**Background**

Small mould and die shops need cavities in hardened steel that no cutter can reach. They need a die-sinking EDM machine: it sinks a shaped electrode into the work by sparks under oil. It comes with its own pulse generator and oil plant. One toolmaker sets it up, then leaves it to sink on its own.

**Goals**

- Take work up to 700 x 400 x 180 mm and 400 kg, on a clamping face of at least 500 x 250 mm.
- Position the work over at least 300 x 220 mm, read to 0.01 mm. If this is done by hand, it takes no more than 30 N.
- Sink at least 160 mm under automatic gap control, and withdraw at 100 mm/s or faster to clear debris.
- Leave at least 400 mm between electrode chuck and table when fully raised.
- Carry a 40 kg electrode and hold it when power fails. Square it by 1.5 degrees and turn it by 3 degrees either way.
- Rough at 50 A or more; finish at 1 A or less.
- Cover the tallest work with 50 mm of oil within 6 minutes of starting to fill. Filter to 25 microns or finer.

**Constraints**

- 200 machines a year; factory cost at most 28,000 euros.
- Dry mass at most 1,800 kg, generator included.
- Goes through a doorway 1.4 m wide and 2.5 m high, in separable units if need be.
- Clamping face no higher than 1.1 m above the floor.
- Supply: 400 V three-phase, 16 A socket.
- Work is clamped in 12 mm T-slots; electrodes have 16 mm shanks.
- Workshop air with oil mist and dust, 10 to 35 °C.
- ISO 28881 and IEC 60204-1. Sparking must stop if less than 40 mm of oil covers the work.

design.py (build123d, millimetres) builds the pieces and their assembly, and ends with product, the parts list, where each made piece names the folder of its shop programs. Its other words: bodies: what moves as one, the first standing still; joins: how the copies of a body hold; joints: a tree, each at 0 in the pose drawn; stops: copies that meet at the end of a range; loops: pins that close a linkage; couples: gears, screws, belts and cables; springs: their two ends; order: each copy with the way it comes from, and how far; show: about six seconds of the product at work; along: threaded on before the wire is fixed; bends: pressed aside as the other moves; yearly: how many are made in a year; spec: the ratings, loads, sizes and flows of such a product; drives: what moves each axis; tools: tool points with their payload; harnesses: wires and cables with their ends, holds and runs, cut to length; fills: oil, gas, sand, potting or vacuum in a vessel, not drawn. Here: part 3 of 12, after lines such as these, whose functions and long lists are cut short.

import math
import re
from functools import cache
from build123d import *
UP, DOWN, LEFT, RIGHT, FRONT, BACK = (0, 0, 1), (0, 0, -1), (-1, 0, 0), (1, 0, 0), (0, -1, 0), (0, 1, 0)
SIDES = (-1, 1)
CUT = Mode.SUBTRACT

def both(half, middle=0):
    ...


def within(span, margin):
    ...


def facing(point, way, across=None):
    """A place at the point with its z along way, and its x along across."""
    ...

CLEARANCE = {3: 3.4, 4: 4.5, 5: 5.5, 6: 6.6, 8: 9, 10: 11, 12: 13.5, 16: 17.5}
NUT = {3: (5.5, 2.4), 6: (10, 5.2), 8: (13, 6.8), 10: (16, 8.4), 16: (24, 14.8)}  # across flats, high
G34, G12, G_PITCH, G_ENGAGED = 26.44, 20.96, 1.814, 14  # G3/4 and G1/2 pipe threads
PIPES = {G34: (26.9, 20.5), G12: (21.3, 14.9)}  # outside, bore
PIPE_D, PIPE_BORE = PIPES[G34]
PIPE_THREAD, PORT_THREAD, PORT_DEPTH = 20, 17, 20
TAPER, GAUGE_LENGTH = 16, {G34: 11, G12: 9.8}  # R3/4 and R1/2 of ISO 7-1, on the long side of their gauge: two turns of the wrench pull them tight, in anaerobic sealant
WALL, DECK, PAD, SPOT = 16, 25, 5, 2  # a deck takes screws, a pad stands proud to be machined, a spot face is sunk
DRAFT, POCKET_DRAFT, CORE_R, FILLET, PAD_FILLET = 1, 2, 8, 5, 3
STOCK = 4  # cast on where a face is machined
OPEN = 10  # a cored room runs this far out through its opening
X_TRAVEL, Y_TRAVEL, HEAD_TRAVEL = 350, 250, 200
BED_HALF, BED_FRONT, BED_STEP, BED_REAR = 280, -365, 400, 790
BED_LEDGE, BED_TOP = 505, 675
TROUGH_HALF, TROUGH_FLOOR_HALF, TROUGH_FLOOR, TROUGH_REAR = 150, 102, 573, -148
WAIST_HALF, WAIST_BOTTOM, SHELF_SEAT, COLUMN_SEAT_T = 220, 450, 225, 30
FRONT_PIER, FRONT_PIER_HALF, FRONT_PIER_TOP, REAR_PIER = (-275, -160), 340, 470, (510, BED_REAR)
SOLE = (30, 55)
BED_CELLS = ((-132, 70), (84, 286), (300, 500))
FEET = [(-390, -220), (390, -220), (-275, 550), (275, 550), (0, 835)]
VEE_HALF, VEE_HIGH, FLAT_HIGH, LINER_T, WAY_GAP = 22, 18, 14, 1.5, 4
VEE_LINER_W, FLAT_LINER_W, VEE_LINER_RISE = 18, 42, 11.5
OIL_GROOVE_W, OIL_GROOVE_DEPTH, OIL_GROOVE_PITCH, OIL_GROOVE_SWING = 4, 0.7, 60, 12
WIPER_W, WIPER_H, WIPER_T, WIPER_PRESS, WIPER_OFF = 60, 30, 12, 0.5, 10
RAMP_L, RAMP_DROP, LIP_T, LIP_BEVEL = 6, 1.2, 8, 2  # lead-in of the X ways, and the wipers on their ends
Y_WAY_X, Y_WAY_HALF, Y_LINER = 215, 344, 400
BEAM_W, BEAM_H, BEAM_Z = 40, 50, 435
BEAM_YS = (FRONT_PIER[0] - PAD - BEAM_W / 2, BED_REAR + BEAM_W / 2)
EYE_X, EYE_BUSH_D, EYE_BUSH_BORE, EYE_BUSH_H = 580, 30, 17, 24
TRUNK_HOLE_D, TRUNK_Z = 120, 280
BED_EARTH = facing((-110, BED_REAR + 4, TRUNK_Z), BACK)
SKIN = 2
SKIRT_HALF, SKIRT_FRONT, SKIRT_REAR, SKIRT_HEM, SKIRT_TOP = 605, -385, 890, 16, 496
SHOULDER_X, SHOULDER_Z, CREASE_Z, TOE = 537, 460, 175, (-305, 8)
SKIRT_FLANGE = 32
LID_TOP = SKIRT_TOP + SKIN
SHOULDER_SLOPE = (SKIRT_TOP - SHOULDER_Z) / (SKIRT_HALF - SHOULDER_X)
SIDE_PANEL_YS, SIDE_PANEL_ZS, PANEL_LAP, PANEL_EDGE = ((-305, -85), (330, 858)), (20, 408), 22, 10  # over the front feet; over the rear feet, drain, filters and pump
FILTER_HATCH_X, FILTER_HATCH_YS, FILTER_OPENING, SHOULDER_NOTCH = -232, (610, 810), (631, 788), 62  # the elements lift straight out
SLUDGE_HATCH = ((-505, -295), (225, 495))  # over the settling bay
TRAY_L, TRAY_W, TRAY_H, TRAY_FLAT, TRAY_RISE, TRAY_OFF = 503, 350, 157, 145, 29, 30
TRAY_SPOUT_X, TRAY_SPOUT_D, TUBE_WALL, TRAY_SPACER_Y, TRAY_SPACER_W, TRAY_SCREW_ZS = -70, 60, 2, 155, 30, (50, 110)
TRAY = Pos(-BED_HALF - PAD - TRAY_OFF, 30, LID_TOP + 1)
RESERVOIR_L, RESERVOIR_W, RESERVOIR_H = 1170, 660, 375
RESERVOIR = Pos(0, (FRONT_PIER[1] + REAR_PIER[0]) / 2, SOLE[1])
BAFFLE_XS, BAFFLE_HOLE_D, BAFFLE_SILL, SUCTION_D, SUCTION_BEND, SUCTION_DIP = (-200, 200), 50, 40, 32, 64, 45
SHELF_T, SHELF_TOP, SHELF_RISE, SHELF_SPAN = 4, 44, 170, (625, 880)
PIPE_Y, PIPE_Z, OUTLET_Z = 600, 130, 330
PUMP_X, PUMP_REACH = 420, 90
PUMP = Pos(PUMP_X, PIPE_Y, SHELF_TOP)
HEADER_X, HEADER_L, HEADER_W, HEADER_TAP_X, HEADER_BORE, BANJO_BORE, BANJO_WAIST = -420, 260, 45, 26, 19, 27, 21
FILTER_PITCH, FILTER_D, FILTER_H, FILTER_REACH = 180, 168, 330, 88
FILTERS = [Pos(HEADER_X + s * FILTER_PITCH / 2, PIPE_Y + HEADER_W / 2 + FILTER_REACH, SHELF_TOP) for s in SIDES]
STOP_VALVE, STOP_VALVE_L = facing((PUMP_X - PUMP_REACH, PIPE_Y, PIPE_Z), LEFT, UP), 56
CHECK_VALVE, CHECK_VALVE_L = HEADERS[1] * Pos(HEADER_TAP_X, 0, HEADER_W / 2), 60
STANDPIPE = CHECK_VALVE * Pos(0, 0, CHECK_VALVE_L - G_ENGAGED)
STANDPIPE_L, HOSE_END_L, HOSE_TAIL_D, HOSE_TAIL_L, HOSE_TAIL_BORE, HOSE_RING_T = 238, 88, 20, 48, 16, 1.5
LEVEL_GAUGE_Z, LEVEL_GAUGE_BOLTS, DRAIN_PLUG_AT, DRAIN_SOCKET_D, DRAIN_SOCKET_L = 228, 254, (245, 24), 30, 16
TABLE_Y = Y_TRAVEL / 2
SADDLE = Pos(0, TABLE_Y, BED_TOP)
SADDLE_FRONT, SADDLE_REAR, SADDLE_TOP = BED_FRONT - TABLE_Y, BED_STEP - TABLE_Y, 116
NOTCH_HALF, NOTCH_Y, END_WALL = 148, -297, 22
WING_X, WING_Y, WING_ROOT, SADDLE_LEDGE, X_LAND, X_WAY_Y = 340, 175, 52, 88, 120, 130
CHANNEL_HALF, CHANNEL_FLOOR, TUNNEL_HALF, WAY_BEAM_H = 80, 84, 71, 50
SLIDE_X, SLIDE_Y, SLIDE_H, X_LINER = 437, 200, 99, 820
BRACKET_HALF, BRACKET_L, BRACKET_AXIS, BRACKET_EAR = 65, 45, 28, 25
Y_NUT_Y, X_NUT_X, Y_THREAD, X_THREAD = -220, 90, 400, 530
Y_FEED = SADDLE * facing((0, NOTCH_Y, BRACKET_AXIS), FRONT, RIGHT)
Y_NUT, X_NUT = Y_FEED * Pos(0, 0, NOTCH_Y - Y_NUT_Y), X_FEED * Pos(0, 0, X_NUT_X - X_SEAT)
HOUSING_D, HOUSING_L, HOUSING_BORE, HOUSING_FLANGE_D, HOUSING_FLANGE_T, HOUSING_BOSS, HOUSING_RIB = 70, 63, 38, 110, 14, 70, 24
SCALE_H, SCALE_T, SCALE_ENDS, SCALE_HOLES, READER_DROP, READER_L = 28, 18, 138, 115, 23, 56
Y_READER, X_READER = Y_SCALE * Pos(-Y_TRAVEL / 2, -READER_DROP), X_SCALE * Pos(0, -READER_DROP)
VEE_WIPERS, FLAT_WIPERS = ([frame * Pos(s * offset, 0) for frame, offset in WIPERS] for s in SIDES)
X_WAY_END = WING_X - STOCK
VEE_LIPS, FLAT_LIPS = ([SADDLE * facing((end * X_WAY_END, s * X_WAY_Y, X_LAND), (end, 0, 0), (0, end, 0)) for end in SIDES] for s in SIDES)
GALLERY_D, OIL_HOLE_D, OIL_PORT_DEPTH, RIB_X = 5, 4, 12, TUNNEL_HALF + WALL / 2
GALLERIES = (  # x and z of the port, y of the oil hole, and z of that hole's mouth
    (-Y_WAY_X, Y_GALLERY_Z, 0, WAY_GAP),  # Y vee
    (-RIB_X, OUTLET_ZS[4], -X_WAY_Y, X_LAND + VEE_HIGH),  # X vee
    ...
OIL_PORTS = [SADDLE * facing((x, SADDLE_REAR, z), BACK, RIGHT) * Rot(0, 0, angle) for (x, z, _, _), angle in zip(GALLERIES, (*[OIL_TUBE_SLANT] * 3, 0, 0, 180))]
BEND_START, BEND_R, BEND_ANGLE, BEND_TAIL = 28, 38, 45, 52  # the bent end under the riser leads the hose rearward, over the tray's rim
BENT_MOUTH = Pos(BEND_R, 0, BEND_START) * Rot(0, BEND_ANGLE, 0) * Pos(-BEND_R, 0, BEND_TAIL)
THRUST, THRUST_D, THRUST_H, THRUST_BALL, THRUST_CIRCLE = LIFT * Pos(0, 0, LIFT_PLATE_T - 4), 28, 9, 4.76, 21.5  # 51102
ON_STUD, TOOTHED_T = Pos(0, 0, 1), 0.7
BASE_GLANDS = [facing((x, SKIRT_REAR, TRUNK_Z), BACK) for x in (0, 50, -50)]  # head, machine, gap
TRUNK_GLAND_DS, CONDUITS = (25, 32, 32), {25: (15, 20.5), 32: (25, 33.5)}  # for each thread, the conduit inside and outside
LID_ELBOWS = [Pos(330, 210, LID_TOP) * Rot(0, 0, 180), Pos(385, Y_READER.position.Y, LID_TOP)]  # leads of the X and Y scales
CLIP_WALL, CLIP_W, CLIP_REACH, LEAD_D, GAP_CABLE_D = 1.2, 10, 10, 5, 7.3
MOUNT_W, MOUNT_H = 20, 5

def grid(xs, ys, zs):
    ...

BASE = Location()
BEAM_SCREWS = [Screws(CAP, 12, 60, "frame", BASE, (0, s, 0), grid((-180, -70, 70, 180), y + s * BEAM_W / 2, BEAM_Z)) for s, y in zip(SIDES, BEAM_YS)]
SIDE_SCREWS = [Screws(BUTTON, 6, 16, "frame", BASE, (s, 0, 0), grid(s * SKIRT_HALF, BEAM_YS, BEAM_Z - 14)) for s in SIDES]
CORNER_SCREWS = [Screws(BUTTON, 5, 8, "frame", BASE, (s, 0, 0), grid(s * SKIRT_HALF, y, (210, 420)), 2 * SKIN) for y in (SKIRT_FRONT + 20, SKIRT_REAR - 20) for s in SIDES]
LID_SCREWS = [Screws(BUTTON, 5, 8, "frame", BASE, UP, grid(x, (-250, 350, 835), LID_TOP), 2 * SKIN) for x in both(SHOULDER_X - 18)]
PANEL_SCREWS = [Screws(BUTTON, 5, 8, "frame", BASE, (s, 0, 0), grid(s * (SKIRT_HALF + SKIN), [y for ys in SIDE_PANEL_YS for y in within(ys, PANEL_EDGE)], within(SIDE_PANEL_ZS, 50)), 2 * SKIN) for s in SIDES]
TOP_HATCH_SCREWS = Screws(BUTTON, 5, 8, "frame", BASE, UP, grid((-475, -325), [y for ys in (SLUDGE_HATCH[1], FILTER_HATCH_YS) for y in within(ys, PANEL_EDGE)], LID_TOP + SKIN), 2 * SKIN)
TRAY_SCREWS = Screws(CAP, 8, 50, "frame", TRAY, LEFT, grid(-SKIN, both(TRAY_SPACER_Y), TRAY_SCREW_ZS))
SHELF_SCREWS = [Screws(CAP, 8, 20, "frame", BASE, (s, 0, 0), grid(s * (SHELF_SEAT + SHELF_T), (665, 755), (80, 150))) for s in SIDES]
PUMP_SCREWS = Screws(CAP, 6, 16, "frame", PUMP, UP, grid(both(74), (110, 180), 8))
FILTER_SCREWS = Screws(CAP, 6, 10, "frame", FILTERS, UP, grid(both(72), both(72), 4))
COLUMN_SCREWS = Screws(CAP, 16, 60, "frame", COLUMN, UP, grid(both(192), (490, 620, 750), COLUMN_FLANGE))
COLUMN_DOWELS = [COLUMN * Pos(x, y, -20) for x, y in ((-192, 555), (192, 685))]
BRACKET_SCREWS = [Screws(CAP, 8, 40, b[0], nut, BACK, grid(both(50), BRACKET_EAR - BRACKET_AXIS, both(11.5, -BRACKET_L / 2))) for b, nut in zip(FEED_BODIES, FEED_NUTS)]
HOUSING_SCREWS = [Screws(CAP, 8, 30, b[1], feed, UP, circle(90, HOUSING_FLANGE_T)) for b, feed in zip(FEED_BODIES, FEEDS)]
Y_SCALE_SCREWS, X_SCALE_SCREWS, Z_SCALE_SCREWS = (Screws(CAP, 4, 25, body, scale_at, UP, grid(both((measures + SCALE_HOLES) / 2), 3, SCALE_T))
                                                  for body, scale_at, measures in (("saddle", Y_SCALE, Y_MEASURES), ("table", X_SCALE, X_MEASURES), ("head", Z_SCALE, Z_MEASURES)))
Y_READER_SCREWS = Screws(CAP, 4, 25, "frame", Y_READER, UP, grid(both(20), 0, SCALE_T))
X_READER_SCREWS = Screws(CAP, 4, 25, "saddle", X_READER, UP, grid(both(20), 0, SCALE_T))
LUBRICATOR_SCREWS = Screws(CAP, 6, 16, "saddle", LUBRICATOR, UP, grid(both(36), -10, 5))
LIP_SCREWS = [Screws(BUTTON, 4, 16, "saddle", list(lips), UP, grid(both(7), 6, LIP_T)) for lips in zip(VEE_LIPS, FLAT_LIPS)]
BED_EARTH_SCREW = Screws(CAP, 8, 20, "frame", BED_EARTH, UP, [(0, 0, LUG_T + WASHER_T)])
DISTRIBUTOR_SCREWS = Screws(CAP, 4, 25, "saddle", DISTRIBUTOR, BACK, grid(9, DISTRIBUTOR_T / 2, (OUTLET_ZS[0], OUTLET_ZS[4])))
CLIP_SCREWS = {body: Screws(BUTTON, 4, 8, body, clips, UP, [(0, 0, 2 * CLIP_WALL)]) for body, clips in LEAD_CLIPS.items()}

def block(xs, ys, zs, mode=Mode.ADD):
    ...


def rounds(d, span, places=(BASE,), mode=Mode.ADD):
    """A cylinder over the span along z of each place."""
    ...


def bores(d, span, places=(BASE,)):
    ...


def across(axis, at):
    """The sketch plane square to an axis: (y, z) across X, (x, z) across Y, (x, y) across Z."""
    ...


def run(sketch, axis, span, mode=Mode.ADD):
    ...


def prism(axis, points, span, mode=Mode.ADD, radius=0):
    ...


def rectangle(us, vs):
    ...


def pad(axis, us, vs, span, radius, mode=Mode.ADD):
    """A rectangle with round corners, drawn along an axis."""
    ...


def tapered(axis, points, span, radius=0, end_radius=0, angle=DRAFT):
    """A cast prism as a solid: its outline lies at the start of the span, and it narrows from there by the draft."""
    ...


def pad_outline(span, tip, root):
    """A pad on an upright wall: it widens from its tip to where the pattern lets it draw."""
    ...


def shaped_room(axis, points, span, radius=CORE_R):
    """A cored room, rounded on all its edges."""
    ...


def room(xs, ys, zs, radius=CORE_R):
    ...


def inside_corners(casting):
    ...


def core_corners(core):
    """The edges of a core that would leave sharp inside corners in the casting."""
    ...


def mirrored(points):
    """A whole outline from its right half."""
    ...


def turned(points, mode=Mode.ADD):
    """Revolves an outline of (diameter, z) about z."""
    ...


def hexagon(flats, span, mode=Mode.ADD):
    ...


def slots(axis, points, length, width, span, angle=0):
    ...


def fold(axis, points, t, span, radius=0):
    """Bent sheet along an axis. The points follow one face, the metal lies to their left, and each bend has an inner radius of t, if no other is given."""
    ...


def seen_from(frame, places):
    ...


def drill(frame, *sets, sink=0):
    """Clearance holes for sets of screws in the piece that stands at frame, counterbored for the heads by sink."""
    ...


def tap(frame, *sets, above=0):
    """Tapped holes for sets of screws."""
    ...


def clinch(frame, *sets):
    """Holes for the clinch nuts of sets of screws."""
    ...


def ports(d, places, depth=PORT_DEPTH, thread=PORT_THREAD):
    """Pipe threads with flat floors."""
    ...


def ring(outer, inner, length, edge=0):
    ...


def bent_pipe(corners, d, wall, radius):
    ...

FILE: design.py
def make_thrust_washer(bore, outside):
    with BuildPart() as washer:
        add(ring(outside, bore, (THRUST_H - 0.55 * THRUST_BALL) / 2))
        with Locations((0, 0, THRUST_H / 2 + 0.075)):
            Torus(THRUST_CIRCLE / 2, 0.52 * THRUST_BALL, mode=CUT)
    return washer.part


def make_thrust_balls():
    with BuildPart() as balls:
        rounds(THRUST_CIRCLE + 1.16 * THRUST_BALL, both(0.175 * THRUST_BALL))  # cage
        bores(THRUST_CIRCLE - 1.16 * THRUST_BALL, both(THRUST_BALL))
        with PolarLocations(THRUST_CIRCLE / 2, 12):
            Sphere(THRUST_BALL / 2)
    return balls.part


def make_weld_stud():
    with BuildPart() as stud:
        turned([(0, 0), (7.5, 0), (7.5, 0.75), (7, 1), (5.34, 1), (5.34, 2), (6, 2), (6, 11.4), (4.8, 12), (0, 12)])
    return stud.part


def make_earth_stud():
    with BuildPart() as stud:
        turned([(0, 0), (13, 0), (13, 1), (6, 1), (6, 11.4), (4.8, 12), (0, 12)])
    return stud.part


def make_toothed_washer():
    with BuildPart() as washer:
        with BuildSketch():
            Circle(5.5)
            Circle(3.2, mode=CUT)
            with PolarLocations(5.5, 8):
                Rectangle(2.4, 1.6, mode=CUT)
        extrude(amount=TOOTHED_T)
    return washer.part


def make_nut(d):
    with BuildPart() as nut:
        hexagon(NUT[d][0], (0, NUT[d][1]))
        bores(d, (0, NUT[d][1]))
    return nut.part


def make_lock_nut(d, outer, high):
    with BuildPart() as nut:
        add(ring(outer, d, high))
        with PolarLocations(outer / 2, 4):
            block(both(2), both(2), (0, high), CUT)
    return nut.part


def make_key(width, length):
    """Parallel key along z, standing on y = 0."""
    with BuildPart() as key:
        with BuildSketch(across("Y", 0)) as outline:
            SlotOverall(length, width, rotation=90)
        run(outline, "Y", (0, width))
    return key.part


def make_hose_clip(d):
    with BuildPart() as clip:
        add(ring(d + 1.6, d, 12))
        rounds(9, both(12), [facing((d / 2 + 5, 0, 6), BACK)])
    return clip.part


def make_o_ring(bore, cord):
    with BuildPart() as seal:
        Torus((bore + cord) / 2, cord / 2)
    return seal.part


def make_gland(d, grip):
    body = max(d, grip) + 6
    with BuildPart() as gland:
        hexagon(body, (0, 5))
        turned([(0, -9), (d, -9), (d, 5), (body - 3, 5), (body - 3, 7), (body, 7), (body, 18), (body - 4, 22), (0, 22)])
        bores(d - 7, (-9, 6))
        bores(grip, (6, 22))
    return gland.part


def make_standoff(d, flats, length):
    with BuildPart() as standoff:
        hexagon(flats, (0, length))
        rounds(d, (-1.5 * d, 0))
        bores(d, (length - 2 * d, length))
    return standoff.part


def make_p_clip(d):
    loop = [facing((CLIP_REACH, 0, d / 2 + CLIP_WALL), BACK)]
    with BuildPart() as clip:
        pad("Z", (-CLIP_W / 2, CLIP_REACH), both(CLIP_W / 2), (0, 2 * CLIP_WALL), 2)
        rounds(d + 2 * CLIP_WALL - 0.1, both(CLIP_W / 2), loop)
        bores(d, both(CLIP_W), loop)
        bores(CLEARANCE[4], (0, 2 * CLIP_WALL))
    return clip.part


def make_tie_mount():
    with BuildPart() as mount:
        pad("Z", both(MOUNT_W / 2), both(MOUNT_W / 2), (0, 2), 2)
        block(both(5), both(3), (2, MOUNT_H))
        block(both(2.5), both(3), (2, MOUNT_H - 1.4), CUT)
    return mount.part


# ---------------------------------------------------------------- ways
VEE_WAY = mirrored([(VEE_HALF, 0), (VEE_HALF - VEE_HIGH, VEE_HIGH)])
FLAT_WAY = mirrored([(VEE_HALF, 0), (VEE_HALF, FLAT_HIGH)])
VEE_SEAT_HALF = VEE_HALF + LINER_T * math.sqrt(2)
VEE_SEAT = mirrored([(VEE_SEAT_HALF, 0), (3, VEE_SEAT_HALF - 3), (3, VEE_SEAT_HALF + 2)])  # oil runs along the relief at its apex
FLAT_SEAT = mirrored([(VEE_HALF + 2, 0), (VEE_HALF + 2, FLAT_HIGH + LINER_T)])


def moved(points, du, dv):
    return [(u + du, v + dv) for u, v in points]


def ways(axis, offset, land, span):
    """A raised vee and a raised flat, each offset from the middle."""
    for s, section in zip(SIDES, (VEE_WAY, FLAT_WAY)):
        prism(axis, moved(section, s * offset, land), span)


def way_grooves(axis, offset, land, span):
    """The seats of the liners that run on the ways."""
    for s, section in zip(SIDES, (VEE_SEAT, FLAT_SEAT)):
        prism(axis, moved(section, s * offset, land), span, CUT)


def wiper_pockets(places):
    with BuildSketch(*[Plane(place) for place in places]) as outline:
        SlotCenterToCenter(WIPER_W, WIPER_T)
    extrude(outline.sketch, WIPER_H, mode=CUT)


def zigzag(legs):
    """The line of an oil groove along y, through the oil hole at the origin."""
    return [((-1) ** k * OIL_GROOVE_SWING, (k - legs / 2) * OIL_GROOVE_PITCH) for k in range(legs + 1)]


def feathers(length):
    """Short oil grooves that slant down a vee liner from its upper edge."""
    count = length // OIL_GROOVE_PITCH
    return [[(-VEE_LINER_W / 2, y - 10), (VEE_LINER_W / 2 - 5, y + 10)] for y in ((k - (count - 1) / 2) * OIL_GROOVE_PITCH for k in range(count))]


def groove_outline(lines):
    with BuildSketch() as outline:
        for points in lines:
            for start, end in zip(points, points[1:]):
                SlotCenterPoint((Vector(start) + Vector(end)) / 2, end, OIL_GROOVE_W)
    return outline.sketch


def vee_liners(frame, offset):
    return [frame * Pos(-offset, 0) * Rot(0, 0, a) * Pos(VEE_HALF - VEE_LINER_RISE, 0, VEE_LINER_RISE) * Rot(0, 45, 0) for a in (180, 0)]


def make_liner(width, length, grooves=(), oil_hole=False):
    """It runs on its face at z = 0."""
    with BuildPart() as liner:
        block(both(width / 2), both(length / 2), (0, LINER_T))
        if grooves:
            extrude(groove_outline(grooves), OIL_GROOVE_DEPTH, mode=CUT)
        if oil_hole:
            bores(OIL_HOLE_D + 1, (0, LINER_T))
    return liner.part


def make_wiper(section):
    """Felt that lies in a pocket beyond the liner's end and presses on the way."""
    with BuildPart() as felt:
        block(both(WIPER_W / 2), both(WIPER_T / 2), (WAY_GAP / 2, WIPER_H))
        prism("Y", moved(section, 0, -WIPER_PRESS), both(WIPER_T / 2), CUT)
    return felt.part


def lowered(section, by):
    """A way's section with its running faces so much lower."""
    (foot, _), (crest, high) = section[:2]
    return mirrored([(foot - by * (foot - crest) / high, 0), (crest, high - by)])


def ramp(section):
    """What is cut off a way's end, so that felt and liner ride onto it."""
    with BuildPart() as waste:
        prism("Z", section, (-RAMP_L, 0))
        with BuildSketch(across("Z", -RAMP_L)) as full:
            Polygon(*section, align=None)
        extrude(full.sketch, math.hypot(RAMP_L, RAMP_DROP), dir=(0, -RAMP_DROP, RAMP_L), mode=CUT)
    return waste.part


def make_lip_wiper(section):
    """On a way's end, it wipes the overhanging liner as that runs in. Its lip is bevelled both ways, so the liner's end and the slide's felt pass over it."""
    with BuildPart() as wiper:
        for z, by in ((0, LIP_BEVEL), (LIP_T / 2, 0), (LIP_T, LIP_BEVEL)):
            with BuildSketch(across("Z", z)):
                Polygon(*lowered(section, by - WIPER_PRESS), align=None)
        loft(ruled=True)
        drill(VEE_LIPS[0], LIP_SCREWS[0])
    return wiper.part

# ---------------------------------------------------------------- bed, skirt and tray
SOLES = ((both(FEET[1][0] + 40), (FRONT_PIER[0] - 10, FRONT_PIER[1] + 40)), (both(FEET[3][0] + 40), (REAR_PIER[0] - 40, FEET[3][1] + 40)), (both(50), (BED_REAR - 30, FEET[4][1] + 40)))
BED_PADS = [(-1, pad_outline(both(TRAY_SPACER_W / 2 + 3, y), TRAY.position.Z + TRAY_H - 10, BED_LEDGE)) for y in both(TRAY_SPACER_Y, TRAY.position.Y)]
BED_PADS += [(1, pad_outline(both(READER_L / 2 + 4, Y_READER.position.Y), Y_READER.position.Z + 8, BED_LEDGE))]
BEAM_PAD = rectangle(both(200), both(BEAM_H / 2, BEAM_Z))
PIPE_WAY, PIPE_WAY_D = facing((0, PIPE_Y, PIPE_Z), RIGHT), 50
BED_GATE = SOLES[2][1][1] - SPOT  # the runner is milled off here


def bed_body():
    """The bed's outside as cast, ways down: it widens toward its soles."""
    flare, top = (TROUGH_HALF - TROUGH_FLOOR_HALF) / (BED_TOP - TROUGH_FLOOR), BED_TOP + STOCK
    with BuildPart() as bed:
        add(tapered("Z", rectangle(both(WAIST_HALF), (FRONT_PIER[0] + 15, BED_REAR)), (top, SOLE[0]), 12, angle=-DRAFT))
        pad("X", (BED_FRONT, REAR_PIER[0]), (0, WAIST_BOTTOM), both(BED_HALF), 15, CUT)  # tunnel of the reservoir
        pad("Z", both(FRONT_PIER_HALF), FRONT_PIER, (SOLE[0], FRONT_PIER_TOP), 20)
        add(tapered("Z", rectangle(both(BED_HALF), (BED_FRONT, BED_STEP)), (top, BED_LEDGE), 6, angle=-DRAFT))
        for xs, ys in SOLES:  # they take the feet and carry the reservoir
            add(tapered("Z", rectangle(xs, ys), SOLE, 20))
        prism("Y", mirrored([(TROUGH_FLOOR_HALF, TROUGH_FLOOR), (TROUGH_HALF + 30 * flare, BED_TOP + 30)]), (BED_FRONT - OPEN, TROUGH_REAR), CUT, 12)  # room for the handwheel
        draft(bed.faces().filter_by(Axis.Y).filter_by_position(Axis.Y, TROUGH_REAR - 1, TROUGH_REAR + 1), across("Z", BED_TOP), DRAFT)
        fillet(inside_corners(bed.part), FILLET)
        with BuildPart():
            for side, outline in BED_PADS:
                prism("X", outline, (side * (BED_HALF - PAD), side * FRONT_PIER_HALF))
            add(tapered("Z", rectangle(both(BED_HALF + PAD + STOCK + 3), (BED_FRONT, BED_STEP)), (BED_LEDGE, BED_TOP)), mode=Mode.INTERSECT)
        prism("Y", BEAM_PAD, both(PAD + STOCK, FRONT_PIER[0]))
        fillet(inside_corners(bed.part), PAD_FILLET)
    return bed.part


def bed_rooms():
    inner, wide, pier, deck = WAIST_HALF - WALL + 4, BED_HALF - WALL + 2, (FRONT_PIER[0] + WALL, FRONT_PIER[1] - WALL), BED_TOP - DECK
    round_trough = [(wide, deck), (TROUGH_HALF + 6, deck), (TROUGH_FLOOR_HALF + 10, TROUGH_FLOOR - WALL)]
    with BuildPart() as rooms:
        add(tapered("Z", rectangle(both(WAIST_HALF - WALL + 9), (REAR_PIER[0] + WALL - 4, BED_REAR - WALL + 11)), (SOLE[0] - OPEN, BED_TOP - COLUMN_SEAT_T), 12, CORE_R))
        pad("X", (BED_REAR - DECK, BED_REAR + DECK), both(BEAM_H / 2, BEAM_Z), both(BED_HALF), 12, CUT)  # band behind the lifting beam
        for s in SIDES:
            pad("Y", (s * 170, s * BED_HALF), (BED_TOP - 42, BED_TOP), (BED_STEP, BED_REAR), 10, CUT)  # bands under the column's screws
        fillet(core_corners(rooms.part), FILLET)
        rounds(TRUNK_HOLE_D, (-DECK, 2 * OPEN), [facing((0, BED_REAR, TRUNK_Z), BACK)])  # cables leave here
        rounds(TRUNK_HOLE_D, (BED_TOP - COLUMN_SEAT_T, BED_TOP + OPEN), [(0, sum(REAR_PIER) / 2)])
        for cell in BED_CELLS:
            add(room(both(inner), cell, (WAIST_BOTTOM - OPEN, deck)))
        for cell in (*BED_CELLS[:2], (BED_CELLS[2][0], BED_STEP - WALL)):
            add(room(both(wide), cell, (BED_LEDGE + WALL, deck)))
        add(room(both(inner), (BED_STEP, REAR_PIER[0] + 5), (WAIST_BOTTOM + WALL, deck)))  # keeps the wall under the column even
        add(room(both(FRONT_PIER_HALF - WALL), pier, (SOLE[0] - OPEN, FRONT_PIER_TOP - WALL)))
        add(room(both(inner), (pier[0] + 12, pier[1]), (WAIST_BOTTOM - DECK, TROUGH_FLOOR - WALL)))
        add(room(both(inner), (pier[0] + 12, TROUGH_REAR), (WAIST_BOTTOM + WALL, TROUGH_FLOOR - WALL)))
        rounds(180, both((FRONT_PIER[1] - FRONT_PIER[0]) / 2 + OPEN), [facing((x, sum(FRONT_PIER) / 2, 230), BACK) for x in both(160)])  # core windows
        add(shaped_room("Y", mirrored([(wide, BED_LEDGE - OPEN), *round_trough]), (BED_FRONT + WALL, FRONT_PIER[0] + 5)))
        add(shaped_room("Y", mirrored([(wide, BED_LEDGE + WALL), *round_trough]), (pier[0] + 12, TROUGH_REAR)))
    return rooms.part


def make_bed():
    with BuildPart() as bed:
        add(bed_body())
        add(bed_rooms(), mode=CUT)
        split(bisect_by=across("Z", BED_TOP), keep=Keep.BOTTOM)
        for s in SIDES:  # seats of the tray and the reading head
            block((s * (BED_HALF + PAD), s * FRONT_PIER_HALF), (BED_FRONT, BED_STEP), (BED_LEDGE, BED_TOP), CUT)
        block(both(BED_HALF), (BED_FRONT, FRONT_PIER[0] - PAD), both(BEAM_H / 2, BEAM_Z), CUT)  # seat of the front beam
        ways("Y", Y_WAY_X, BED_TOP, both(Y_WAY_HALF))
        block(both(BED_HALF), (BED_REAR, BED_REAR + BEAM_W), both(BEAM_H / 2 + 1, BEAM_Z), CUT)  # seat of the rear beam
        for s in SIDES:
            pad("X", (SHELF_SPAN[0] - 15, SHELF_SPAN[1]), (0, SHELF_RISE + 15), (s * SHELF_SEAT, s * BED_HALF), 20, CUT)
        block(both(BED_HALF), (BED_GATE, BED_GATE + OPEN), SOLE, CUT)
        bores(PIPE_WAY_D, both(BED_HALF), [PIPE_WAY])
        bores(24, (0, OPEN), [BED_EARTH])
        tap(BASE, *BEAM_SCREWS, *SHELF_SCREWS, TRAY_SCREWS, COLUMN_SCREWS, BRACKET_SCREWS[0], Y_READER_SCREWS, BED_EARTH_SCREW)
        bores(10, (-4, 20), COLUMN_DOWELS)
        bores(16, SOLE, FEET)
        bores(32, (SOLE[1] - SPOT, SOLE[1]), FEET)
    return bed.part


def make_levelling_foot():
    with BuildPart() as foot:
        turned([(0, 0), (100, 0), (100, 10), (40, 18), (16, 18), (16, 85), (0, 85)])
        hexagon(10, (85, 95))
    return foot.part


def make_lifting_beam():
    frame = Pos(0, BEAM_YS[0], BEAM_Z)
    with BuildPart() as beam:
        block(both(SKIRT_HALF - SKIN), both(BEAM_W / 2), both(BEAM_H / 2))
        chamfer(beam.edges().filter_by(Axis.Y).group_by(Axis.Z)[-1], 5)
        bores(16, both(BEAM_H / 2), grid(both(EYE_X), 0, 0))
        drill(frame, BEAM_SCREWS[0])
        tap(frame, *SIDE_SCREWS)
    return beam.part


def make_eye_bush():
    return ring(EYE_BUSH_D, EYE_BUSH_BORE, EYE_BUSH_H, 0.5)


def make_eye_bolt():
    with BuildPart() as eye:
        turned([(0, -50), (16, -50), (16, 0), (35, 0), (35, 5), (22, 12), (0, 12)])
        with Locations(facing((0, 0, 31), FRONT, RIGHT)):
            Torus(24, 6.5)
    return eye.part


def skirt_side():
    """The right side of the skirt, with its shoulder and the flange for the lid."""
    fold("Y", [(SKIRT_HALF, SKIRT_HEM), (SKIRT_HALF, SHOULDER_Z), (SHOULDER_X, SKIRT_TOP), (SHOULDER_X - SKIRT_FLANGE, SKIRT_TOP)], SKIN, (SKIRT_FRONT, SKIRT_REAR))
    prism("X", [(SKIRT_FRONT, CREASE_Z), (SKIRT_FRONT, TOE[1]), TOE], both(5, SKIRT_HALF), CUT)
    bores(37, both(5), [facing((EYE_X, y, SHOULDER_Z + SHOULDER_SLOPE * (SKIRT_HALF - EYE_X) - 1), (SHOULDER_SLOPE, 0, 1)) for y in BEAM_YS])
    for ys in SIDE_PANEL_YS:
        pad("X", within(ys, PANEL_LAP), within(SIDE_PANEL_ZS, PANEL_LAP), both(5, SKIRT_HALF), 10, CUT)
    drill(BASE, SIDE_SCREWS[1], *CORNER_SCREWS)
    clinch(BASE, LID_SCREWS[1], PANEL_SCREWS[1])


def make_skirt_right():
    with BuildPart() as side:
        skirt_side()
        slots("X", [(RESERVOIR.position.Y, SOLE[1] + LEVEL_GAUGE_Z)], LEVEL_GAUGE_BOLTS + 6, 30, both(5, SKIRT_HALF), 90)  # window of the level gauge
    return side.part


def make_skirt_left():
    shoulder = Plane((SHOULDER_X, sum(FILTER_OPENING) / 2, SKIRT_TOP), x_dir=BACK, z_dir=(SHOULDER_SLOPE, 0, 1))
    with BuildPart() as side:
        skirt_side()
        with BuildSketch(shoulder) as notch:  # over the outer filter
            RectangleRounded(FILTER_OPENING[1] - FILTER_OPENING[0], 2 * SHOULDER_NOTCH, 40)
        extrude(notch.sketch, 5, both=True, mode=CUT)
        block((SHOULDER_X - SKIRT_FLANGE, SHOULDER_X), FILTER_OPENING, both(5, SKIRT_TOP), CUT)
        mirror(about=Plane.YZ, mode=Mode.REPLACE)
    return side.part


SIDE_PANELS = [Pos(x, 0) for x in both(SKIRT_HALF + SKIN / 2)]


def side_panel(ys):
    pad("X", ys, SIDE_PANEL_ZS, both(SKIN / 2), 5)
    drill(SIDE_PANELS[1], PANEL_SCREWS[1])


def make_foot_panel():
    with BuildPart() as panel:
        side_panel(SIDE_PANEL_YS[0])
    return panel.part


def make_service_panel():
    with BuildPart() as panel:
        side_panel(SIDE_PANEL_YS[1])
        slots("X", [(690, 130)], 80, 25, both(SKIN), 90)  # finger slot
        bores(32, both(SKIN), [facing((0, 755, 58), RIGHT)])  # for a drain hose
    return panel.part


def skirt_end():
    """The upper part of an end of the skirt: its face on y = 0, and flanges at the sides and the top."""
    half, flange_half, neck = SKIRT_HALF - SKIN, SHOULDER_X - SKIRT_FLANGE - 4, SKIRT_HALF - 3 * SKIN
    fold("Z", [(-half, SKIRT_FLANGE), (-half, 0), (half, 0), (half, SKIRT_FLANGE)], SKIN, (CREASE_Z + 8, SHOULDER_Z - 4))
    fold("X", [(SKIRT_FLANGE, SKIRT_TOP), (0, SKIRT_TOP), (0, SHOULDER_Z)], SKIN, both(flange_half))
    prism("Y", mirrored([(neck, CREASE_Z + 4), (neck, SHOULDER_Z), (SHOULDER_X - 2, SKIRT_TOP - 2.5), (flange_half + 2, SKIRT_TOP - 2.5), (flange_half + 2, SKIRT_TOP - 6)]), (0, SKIN))


SKIRT_ENDS = (Pos(0, SKIRT_FRONT), Pos(0, SKIRT_REAR) * Rot(0, 0, 180))


def make_skirt_front():
    with BuildPart() as front:
        skirt_end()
        fold("X", [(0, CREASE_Z + 5), (0, CREASE_Z), (TOE[0] - SKIRT_FRONT, TOE[1])], SKIN, both(SKIRT_HALF - SKIN))
        clinch(SKIRT_ENDS[0], *CORNER_SCREWS)
    return front.part


def make_skirt_rear():
    with BuildPart() as rear:
        skirt_end()
        block(both(SKIRT_HALF - SKIN), (0, SKIN), (SKIRT_HEM, CREASE_Z + 5))
        slots("Y", [(-PUMP_X, 70 + 16 * k) for k in range(9)], 150, 6, (0, SKIN))  # air for the pump's motor
        pad("Y", both(80), (0, 130), (0, SKIN), 10, CUT)  # spanners reach the rear levelling foot
        for d, gland in zip(TRUNK_GLAND_DS, seen_from(SKIRT_ENDS[1], BASE_GLANDS)):
            bores(d + 0.5, (-SKIN, 0), [gland])
        clinch(SKIRT_ENDS[1], *CORNER_SCREWS)
    return rear.part


LIDS = Pos(0, 0, SKIRT_TOP)


def lid(side):
    block((side * 0.5, side * (SHOULDER_X - 1)), (SKIRT_FRONT + 3, SKIRT_REAR - 3), (0, SKIN))
    block(both(WAIST_HALF + 6), (FRONT_PIER[0] + 9, BED_REAR + 6), (0, SKIN), CUT)
    drill(LIDS, *LID_SCREWS)


def make_lid_right():
    with BuildPart() as plate:
        lid(1)
        bores(16.5, (-SKIN, 0), seen_from(LIDS, LID_ELBOWS))
    return plate.part


def make_lid_left():
    with BuildPart() as plate:
        lid(-1)
        bores(TRAY_SPOUT_D + 4, both(10), seen_from(LIDS, [TRAY * Pos(TRAY_SPOUT_X, 0)]))
        bores(30, (0, STANDPIPE_L), seen_from(LIDS, [STANDPIPE]))
        pad("Z", (-SKIRT_HALF, FILTER_HATCH_X - 18), FILTER_OPENING, (0, SKIN), 40, CUT)
        pad("Z", *[within(span, PANEL_LAP) for span in SLUDGE_HATCH], (0, SKIN), 10, CUT)
        clinch(LIDS, TOP_HATCH_SCREWS)
    return plate.part


TOP_HATCHES = Pos(0, 0, LID_TOP)


def make_filter_hatch():
    """Its tongue covers the notch in the skirt's shoulder."""
    tongue = SKIRT_HALF - SHOULDER_X - 6
    with BuildPart() as hatch:
        fold("Y", [(-SHOULDER_X - tongue, -SHOULDER_SLOPE * tongue), (-SHOULDER_X, 0), (20 - SHOULDER_X, 0)], SKIN, within(FILTER_OPENING, -2))
        pad("Z", (8 - SHOULDER_X, FILTER_HATCH_X), FILTER_HATCH_YS, (0, SKIN), 5)
        bores(36, (0, STANDPIPE_L), seen_from(TOP_HATCHES, [STANDPIPE]))
        drill(TOP_HATCHES, TOP_HATCH_SCREWS)
    return hatch.part


def make_sludge_hatch():
    with BuildPart() as hatch:
        pad("Z", *SLUDGE_HATCH, (0, SKIN), 5)
        drill(TOP_HATCHES, TOP_HATCH_SCREWS)
    return hatch.part


TRAY_SECTION = [(-TRAY_L, TRAY_H), (-TRAY_L, TRAY_RISE), (-TRAY_FLAT, 0), (0, 0), (0, TRAY_H)]


def make_tray():
    with BuildPart() as tray:
        fold("Y", TRAY_SECTION, SKIN, both(TRAY_W / 2 - SKIN))
        bores(TRAY_SPOUT_D, (0, SKIN), [(TRAY_SPOUT_X, 0)])
        drill(TRAY, TRAY_SCREWS)
    return tray.part


def make_tray_end():
    with BuildPart() as end:
        prism("Y", TRAY_SECTION, both(SKIN / 2), radius=2 * SKIN)
    return end.part


def make_tray_spout():
    return ring(TRAY_SPOUT_D, TRAY_SPOUT_D - 2 * TUBE_WALL, 62)


def make_tray_spacer():
    with BuildPart() as spacer:
        block((0, TRAY_OFF), both(TRAY_SPACER_W / 2), (10, TRAY_H - 12))
        drill(TRAY * Pos(0, TRAY_SPACER_Y), TRAY_SCREWS)
    return spacer.part


# ---------------------------------------------------------------- oil plant
SUCTION = facing((PUMP_X, RESERVOIR.position.Y + RESERVOIR_W / 2 - SKIN, PIPE_Z), BACK, UP)
RESERVOIR_ENDS = [RESERVOIR * facing((x, 0, 0), RIGHT, BACK) for x in (-RESERVOIR_L / 2 - SKIN, RESERVOIR_L / 2)]
DRAIN_SOCKET = RESERVOIR_ENDS[0] * facing((*DRAIN_PLUG_AT, 10), DOWN)


def make_reservoir():
    half = RESERVOIR_W / 2
    with BuildPart() as trough:
        fold("X", [(25 - half, RESERVOIR_H), (-half, RESERVOIR_H), (-half, 0), (half, 0), (half, RESERVOIR_H), (half - 25, RESERVOIR_H)], SKIN, both(RESERVOIR_L / 2))
        bores(SUCTION_D, both(5), seen_from(RESERVOIR, [SUCTION]))
    return trough.part


def reservoir_end():
    pad("Z", both(RESERVOIR_W / 2), (0, RESERVOIR_H), (0, SKIN), 2 * SKIN)


def make_reservoir_end():
    """The end of the settling bay, with the drain."""
    with BuildPart() as end:
        reservoir_end()
        bores(DRAIN_SOCKET_D, (0, SKIN), [DRAIN_PLUG_AT])
    return end.part


def make_reservoir_gauge_end():
    with BuildPart() as end:
        reservoir_end()
        bores(10.5, (0, SKIN), grid(0, both(LEVEL_GAUGE_BOLTS / 2, LEVEL_GAUGE_Z), 0))
    return end.part


def make_baffle():
    """A weir that holds the sludge back; the oil passes through its row of holes."""
    half = RESERVOIR_W / 2 - SKIN
    with BuildPart() as baffle:
        prism("X", mirrored([(half - 12, 0), (half, 12), (half, 300)]), both(SKIN / 2))
        bores(BAFFLE_HOLE_D, both(SKIN), [facing((0, y, BAFFLE_SILL + BAFFLE_HOLE_D / 2), RIGHT) for y in range(-240, 241, 120)])
    return baffle.part


SUCTION_ROUTE = [(0, 0, 30), (0, 0, -40), (Pos(0, 0, -40) * Rot(0, SUCTION_DIP, 0) * Pos(0, 0, -60)).position]


def make_suction_stub():
    """It dips toward the floor, so that it draws no air at the lowest level."""
    return bent_pipe(SUCTION_ROUTE, SUCTION_D, TUBE_WALL, SUCTION_BEND)


def make_drain_socket():
    with BuildPart() as socket:
        add(ring(DRAIN_SOCKET_D, 0, DRAIN_SOCKET_L, 1))
        bores(G12, (0, DRAIN_SOCKET_L))
    return socket.part


def make_plug(d):
    with BuildPart() as plug:
        turned([(0, -12), (d, -12), (d, 0), (d + 5, 0), (d + 5, 4), (0, 4)])
        hexagon(10, (-4, 4), CUT)
    return plug.part


def make_level_gauge():
    with BuildPart() as gauge:
        pad("Z", both(17), both(LEVEL_GAUGE_BOLTS / 2 + 16), (0, 14), 10)
        rounds(10, (-16, 0), grid(0, both(LEVEL_GAUGE_BOLTS / 2), 0))
    return gauge.part


def shelf():
    fold("Y", [(SHELF_SEAT, SHELF_RISE), (SHELF_SEAT, SHELF_TOP - SHELF_T), (SKIRT_HALF - 8, SHELF_TOP - SHELF_T)], SHELF_T, SHELF_SPAN)
    drill(BASE, SHELF_SCREWS[1])


def make_pump_shelf():
    with BuildPart() as part:
        shelf()
        tap(BASE, PUMP_SCREWS)
    return part.part


def make_filter_shelf():
    with BuildPart() as part:
        shelf()
        mirror(about=Plane.YZ, mode=Mode.REPLACE)
        tap(BASE, FILTER_SCREWS)
    return part.part


def make_pump():
    shaft, outlet = [facing((0, 0, PIPE_Z - SHELF_TOP), BACK)], [facing((0, 0, PIPE_Z - SHELF_TOP), LEFT)]
    with BuildPart() as pump:
        for d, span in ((SUCTION_D, (-55, -25)), (150, (-25, 25)), (90, (25, 55)), (126, (55, 225)), (132, (225, 270))):
            rounds(d, span, shaft)
        rounds(40, (0, PUMP_REACH), outlet)
        pad("Z", both(85), (95, 195), (0, 8), 8)
        block(both(35), (95, 195), (8, 40))
        pad("Z", both(40), (95, 185), (135, 185), 8)  # terminal box
        bores(25, (-55, 12), shaft)
        bores(PIPE_BORE, (0, PUMP_REACH), outlet)
        bores(G34, (PUMP_REACH - 17, PUMP_REACH), outlet)
        drill(PUMP, PUMP_SCREWS)
    return pump.part


FILTER_PORTS = [facing((0, -FILTER_REACH, z - SHELF_TOP), FRONT) for z in (PIPE_Z, OUTLET_Z)]


def make_filter_canister():
    with BuildPart() as canister:
        pad("Z", both(86), both(86), (0, 4), 10)
        turned([(0, 4), (FILTER_D, 4), (FILTER_D, FILTER_H - 14), (FILTER_D + 8, FILTER_H - 14), (FILTER_D + 8, FILTER_H), (24, FILTER_H + 8), (24, FILTER_H + 28), (0, FILTER_H + 28)])
        rounds(10, both(50), [facing((0, 0, FILTER_H + 20), RIGHT)])  # tommy bar of the lid
        rounds(40, (-20, 0), FILTER_PORTS)
        bores(G34, (-17, 0), FILTER_PORTS)
        bores(PIPE_BORE, (-FILTER_REACH, 0), FILTER_PORTS)
        bores(32, (20, FILTER_H - 20))
        drill(FILTERS[0], FILTER_SCREWS)
    return canister.part


HEADER_PORTS = [facing((HEADER_L / 2, 0, 0), RIGHT), Pos(HEADER_TAP_X, 0, HEADER_W / 2)]
HEADER_BANJOS = [facing((x, -HEADER_W / 2, 0), FRONT, RIGHT) for x in both(FILTER_PITCH / 2)]


def make_filter_header():
    with BuildPart() as header:
        block(both(HEADER_L / 2), both(HEADER_W / 2), both(HEADER_W / 2))
        bores(HEADER_BORE, (-(HEADER_L + FILTER_PITCH) / 2, 0), HEADER_PORTS[:1])
        ports(G34, HEADER_PORTS)
        bores(BANJO_BORE, (-HEADER_W, 0), HEADER_BANJOS)
    return header.part


def make_banjo_bolt():
    """Its waist leaves a ring chamber in the header, so the oil passes at whatever angle it pulls tight."""
    tip = -HEADER_W - G_ENGAGED
    with BuildPart() as bolt:
        hexagon(32, (0, 10))
        turned([(0, 0), (G34, 0), (G34, -3), (BANJO_WAIST, -6), (BANJO_WAIST, 7 - HEADER_W), (G34, 4 - HEADER_W), (G34, tip), (0, tip)])
        bores(15, (tip, -12))
        bores(13, both(15), [facing((0, 0, -HEADER_W / 2), RIGHT)])
    return bolt.part


STOP_VALVE_BALL = facing((0, 0, STOP_VALVE_L / 2 - 5), RIGHT, UP)


def make_stop_valve():
    """On the pump's outlet: it is shut before a filter is opened, as the reservoir stands higher than their rims."""
    with BuildPart() as valve:
        rounds(G34, (-G_ENGAGED, 0))
        hexagon(32, (0, STOP_VALVE_L))
        rounds(38, both(15, STOP_VALVE_BALL.position.Z))
        rounds(16, (0, 28), [STOP_VALVE_BALL])
        bores(HEADER_BORE, (-G_ENGAGED, STOP_VALVE_L))
        bores(G34, (STOP_VALVE_L - PORT_THREAD, STOP_VALVE_L))
        bores(26.1, both(12), [STOP_VALVE_BALL])
        bores(9.1, (0, 28), [STOP_VALVE_BALL])
    return valve.part


def make_stop_valve_handle():
    with BuildPart() as handle:
        turned([(0, -12), (26, -12), (26, 12), (9, 12), (9, 29), (0, 29)])
        pad("Z", both(28), both(7), (29, 41), 5)
        bores(17, both(13), [facing((0, 0, 0), RIGHT)])
    return handle.part


def make_check_valve():
    """On the clean side of the filters: when the pump stops, it keeps the work tank from siphoning back through fill pipe and nozzles."""
    with BuildPart() as valve:
        rounds(G34, (-G_ENGAGED, 0))
        hexagon(32, (0, CHECK_VALVE_L))
        rounds(40, (12, CHECK_VALVE_L - PORT_THREAD))
        bores(HEADER_BORE, (-G_ENGAGED, CHECK_VALVE_L))
        bores(G34, (CHECK_VALVE_L - PORT_THREAD, CHECK_VALVE_L))
    return valve.part


def taper_d(d, z):
    """A taper thread's major diameter, so far from the pipe's end."""
    return d + (z - GAUGE_LENGTH[d]) / TAPER


def make_pipe(length, d=G34, hose_end=False):
    """Heavy pipe with taper threads; an end that takes a hose's swivel nut is parallel, and seals on its face."""
    outside, bore = PIPES[d]
    run_out = [(d, PIPE_THREAD), (outside, PIPE_THREAD + 1)]  # past the gauge plane the crests are flat, and the flanks go on widening
    taper = [(bore, 0), (taper_d(d, 1) - 2, 0), (taper_d(d, 1), 1), (d, GAUGE_LENGTH[d]), *run_out]
    parallel = [(bore, 0), (d - 2, 0), (d, 1), *run_out]
    with BuildPart() as pipe:
        turned([*taper, *[(across_it, length - z) for across_it, z in reversed(parallel if hose_end else taper)]])
    return pipe.part


def make_hose_nut():
    with BuildPart() as nut:
        hexagon(32, (0, 22))
        rounds(26, (22, 28))
        hexagon(28, (28, 40))
        rounds(HOSE_TAIL_D, (HOSE_END_L - HOSE_TAIL_L, HOSE_END_L))
        bores(G34, (0, G_ENGAGED + HOSE_RING_T))
        bores(HOSE_TAIL_BORE, (0, HOSE_END_L))
    return nut.part


def make_hose_bend():
    with BuildPart() as bend:
        hexagon(32, (0, 22))
        rounds(26, (22, BEND_START))
        bores(G34, (0, G_ENGAGED + HOSE_RING_T))
        bores(HOSE_TAIL_BORE, (0, BEND_START))
        with BuildSketch(across("Z", BEND_START)):
            Circle(11)
            Circle(HOSE_TAIL_BORE / 2, mode=CUT)
        revolve(axis=Axis((BEND_R, 0, BEND_START), BACK), revolution_arc=BEND_ANGLE)
        add(BENT_MOUTH * Pos(0, 0, -BEND_TAIL) * ring(26, HOSE_TAIL_BORE, BEND_TAIL - HOSE_TAIL_L))
        add(BENT_MOUTH * Pos(0, 0, -HOSE_TAIL_L) * ring(HOSE_TAIL_D, HOSE_TAIL_BORE, HOSE_TAIL_L))
    return bend.part


def make_hose_ferrule():
    with BuildPart() as ferrule:
        turned([(HOSE_TAIL_D, -HOSE_TAIL_L), (27, -HOSE_TAIL_L), (30, 3 - HOSE_TAIL_L), (30, 0), (HOSE_TAIL_D, 0)])
    return ferrule.part


# ---------------------------------------------------------------- saddle, X slide and their feeds
SADDLE_OUTLINE = mirrored([(NOTCH_HALF, NOTCH_Y - STOCK), (NOTCH_HALF, SADDLE_FRONT), (BED_HALF, SADDLE_FRONT), (BED_HALF, SADDLE_REAR + PAD)])
Y_SCALE_PAD = pad_outline(both(10, Y_SCALE_SCREWS.places[0].position.Y - TABLE_Y), WAY_GAP, SADDLE_LEDGE)
LUBRICATOR_PAD = pad_outline((WING_Y - 15, SADDLE_REAR - 2 * STOCK), WAY_GAP, SADDLE_LEDGE)  # it also takes the scale's rear end
WHEEL_RECESS = ((X_NUT_X + 2 * FILLET, WING_X + OPEN), both(CHANNEL_HALF - 20), (CHANNEL_FLOOR, X_LAND))  # room for the X handwheel
X_BRACKET_SEAT = ((X_NUT_X - BRACKET_L + 1, X_NUT_X - 1), both(BRACKET_HALF + 2), X_NUT.position.Z - BRACKET_AXIS - BED_TOP)  # shorter than the bracket, on which the slide stops
X_OIL_GROOVE = Pos(RIB_X, X_WAY_Y, X_LAND + FLAT_HIGH) * Rot(0, 0, 90) * Pos(0, OIL_GROOVE_PITCH)
SADDLE_EYES = [Pos(x, -CHANNEL_HALF - WALL / 2, X_LAND) for x in both(BED_HALF)]
Y_SEATS = (-Y_LINER / 2 - 45, SADDLE_REAR + PAD)
PAD_CUTS = [((BED_HALF + PAD, WING_X), ys, (0, top)) for ys, top in ((both(WING_Y + PAD), WING_ROOT + 9), ((WING_Y, SADDLE_REAR), SADDLE_LEDGE + 1))]  # under the wing, and behind it


def saddle_body():
    """The saddle's outside as cast; it parts at the tips of its wings."""
    top, wings = X_LAND + STOCK, both(WING_X + OPEN)
    with BuildPart() as saddle:
        add(tapered("Z", SADDLE_OUTLINE, (SADDLE_LEDGE, WAY_GAP), 6))
        with BuildPart():
            prism("Y", mirrored([(BED_HALF - 2, WING_ROOT), (WING_X, SADDLE_LEDGE)]), both(WING_Y))
            add(tapered("Z", rectangle(wings, both(WING_Y)), (SADDLE_LEDGE, WING_ROOT)), mode=Mode.INTERSECT)
        for s in SIDES:  # the X screw and its wheel pass between the wings
            add(tapered("Z", rectangle(both(WALL, s * WING_X), both(CHANNEL_HALF - FILLET)), (WING_ROOT, SADDLE_LEDGE), FILLET), mode=CUT)
        with BuildPart():
            for outline in (Y_SCALE_PAD, LUBRICATOR_PAD):
                prism("X", outline, (BED_HALF - WALL, WING_X))
            add(tapered("Z", rectangle(both(BED_HALF + PAD + STOCK + 1), both(BED_STEP)), (SADDLE_LEDGE, 0)), mode=Mode.INTERSECT)
        with BuildPart():  # belly behind the bearing housing
            prism("Y", mirrored([(54, -33), (88, WAY_GAP), (88, SADDLE_LEDGE)]), both(2 * END_WALL, NOTCH_Y))
            add(tapered("Z", rectangle(both(NOTCH_HALF), (NOTCH_Y - STOCK, NOTCH_Y + END_WALL)), (SADDLE_LEDGE, -40)), mode=Mode.INTERSECT)
        add(tapered("Z", [(x, min(y, -WING_Y + 15)) for x, y in SADDLE_OUTLINE], (SADDLE_LEDGE, SADDLE_TOP), 6, FILLET))
        with BuildPart():  # lands and stock of the X ways
            for s, edge, high in zip(SIDES, (WING_Y, WING_Y - STOCK), (VEE_HIGH, FLAT_HIGH)):
                add(tapered("Z", rectangle(wings, (s * CHANNEL_HALF, s * edge)), (SADDLE_LEDGE, top)))
                add(tapered("Z", rectangle(wings, both(VEE_HALF + STOCK, s * X_WAY_Y)), (X_LAND, top + high)))
            add(tapered("Z", rectangle(both(WING_X), both(SLIDE_Y)), (SADDLE_LEDGE, 2 * top)), mode=Mode.INTERSECT)
        add(tapered("Z", rectangle(*X_BRACKET_SEAT[:2]), (SADDLE_LEDGE, X_BRACKET_SEAT[2] + STOCK)))
        add(tapered("Z", rectangle(both(READER_L / 2 + 8), (WING_Y - 10, SLIDE_Y + 2 * PAD)), (SADDLE_LEDGE, top)))  # seat of the X reading head
        fillet(inside_corners(saddle.part), PAD_FILLET)
    return saddle.part

def saddle_rooms():
    roof, nut_rear, side, inner = CHANNEL_FLOOR - WALL, Y_NUT_Y + BRACKET_L + Y_TRAVEL, BED_HALF - WALL, TUNNEL_HALF + WALL
    cells = (((Y_SEATS[0] + 30, -CHANNEL_HALF - WALL), SADDLE_TOP - WALL), (both(CHANNEL_HALF), roof), ((CHANNEL_HALF + WALL, WING_Y - WALL), SADDLE_TOP - WALL), ((WING_Y, SADDLE_REAR - WALL), SADDLE_LEDGE - WALL))
    with BuildPart() as rooms:
        add([room((WALL / 2, TUNNEL_HALF), cells[2][0], (0, cells[2][1]), FILLET),
             room((NOTCH_HALF + WALL, side), (SADDLE_FRONT + WALL, Y_SEATS[0] + 15), (-OPEN, SADDLE_TOP - WALL)),  # hood over the way
             room((inner, side), (NOTCH_Y + END_WALL, Y_SEATS[0] + 15), (-OPEN, SADDLE_TOP - WALL)),
             *[room((inner, Y_WAY_X - 42), ys, (-OPEN, top)) for ys, top in cells],
             *[room((inner, side), ys, (WAY_BEAM_H, top)) for ys, top in cells]])
        mirror(about=Plane.YZ)
        add([room(both(TUNNEL_HALF), (Y_NUT_Y, nut_rear), (-OPEN, roof), FILLET),  # the tunnel's ends stop on the nut's bracket
             room(both(36), (NOTCH_Y + END_WALL, Y_NUT_Y + 20), (-OPEN, roof), FILLET),
             room(both(20), (nut_rear - 20, nut_rear + WALL + 20), (-OPEN, roof - 15), FILLET),
             room(both(TUNNEL_HALF), (nut_rear + WALL, SADDLE_REAR - WALL), (-OPEN, roof), FILLET),
             room(both(TUNNEL_HALF), (Y_NUT_Y, cells[0][0][1]), (-OPEN, cells[0][1]), FILLET)])
    return rooms.part


def make_saddle():
    with BuildPart() as saddle:
        add(saddle_body())
        split(bisect_by=across("Z", X_BRACKET_SEAT[2]), keep=Keep.BOTTOM)
        for s in SIDES:
            block(both(WING_X), (s * CHANNEL_HALF, s * SADDLE_REAR), (X_LAND, X_BRACKET_SEAT[2]), CUT)
        ways("X", X_WAY_Y, X_LAND, both(X_WAY_END))
        for section, ends in ((VEE_WAY, VEE_LIPS), (FLAT_WAY, FLAT_LIPS)):
            add([end * ramp(section) for end in seen_from(SADDLE, ends)], mode=CUT)
        block(*WHEEL_RECESS, CUT)
        block(both(BED_HALF), (SADDLE_REAR, SADDLE_REAR + PAD), (0, SADDLE_LEDGE), CUT)
        block(both(NOTCH_HALF / 2), (NOTCH_Y - 2 * PAD, NOTCH_Y), both(X_LAND), CUT)
        block(both(READER_L), (SLIDE_Y + PAD, SADDLE_REAR), (SADDLE_LEDGE + 10, X_LAND), CUT)
        for spans in PAD_CUTS:
            block(*spans, CUT)
        way_grooves("Y", Y_WAY_X, 0, Y_SEATS)
        wiper_pockets(seen_from(SADDLE, VEE_WIPERS[:2] + FLAT_WIPERS[:2]))
        bores(HOUSING_BORE, (-END_WALL - OPEN, 0), seen_from(SADDLE, [Y_FEED]))
        with BuildPart(mode=CUT):
            for x, z, y, mouth in GALLERIES:
                rounds(GALLERY_D, (y - GALLERY_D, SADDLE_REAR), [facing((x, 0, z), BACK)])
                rounds(OIL_HOLE_D, (z, mouth), [(x, y)])
            rounds(6, (-OIL_PORT_DEPTH, 0), seen_from(SADDLE, OIL_PORTS))
        extrude(X_OIL_GROOVE * groove_outline([zigzag(7)]), -OIL_GROOVE_DEPTH, mode=CUT)
        tap(SADDLE, HOUSING_SCREWS[0], BRACKET_SCREWS[1], Y_SCALE_SCREWS, X_READER_SCREWS, LUBRICATOR_SCREWS, DISTRIBUTOR_SCREWS, CLIP_SCREWS["saddle"], *LIP_SCREWS)
        bores(10, (-DECK, 0), SADDLE_EYES)  # M10 for lifting eyes
        add(saddle_rooms(), mode=CUT)
    return saddle.part
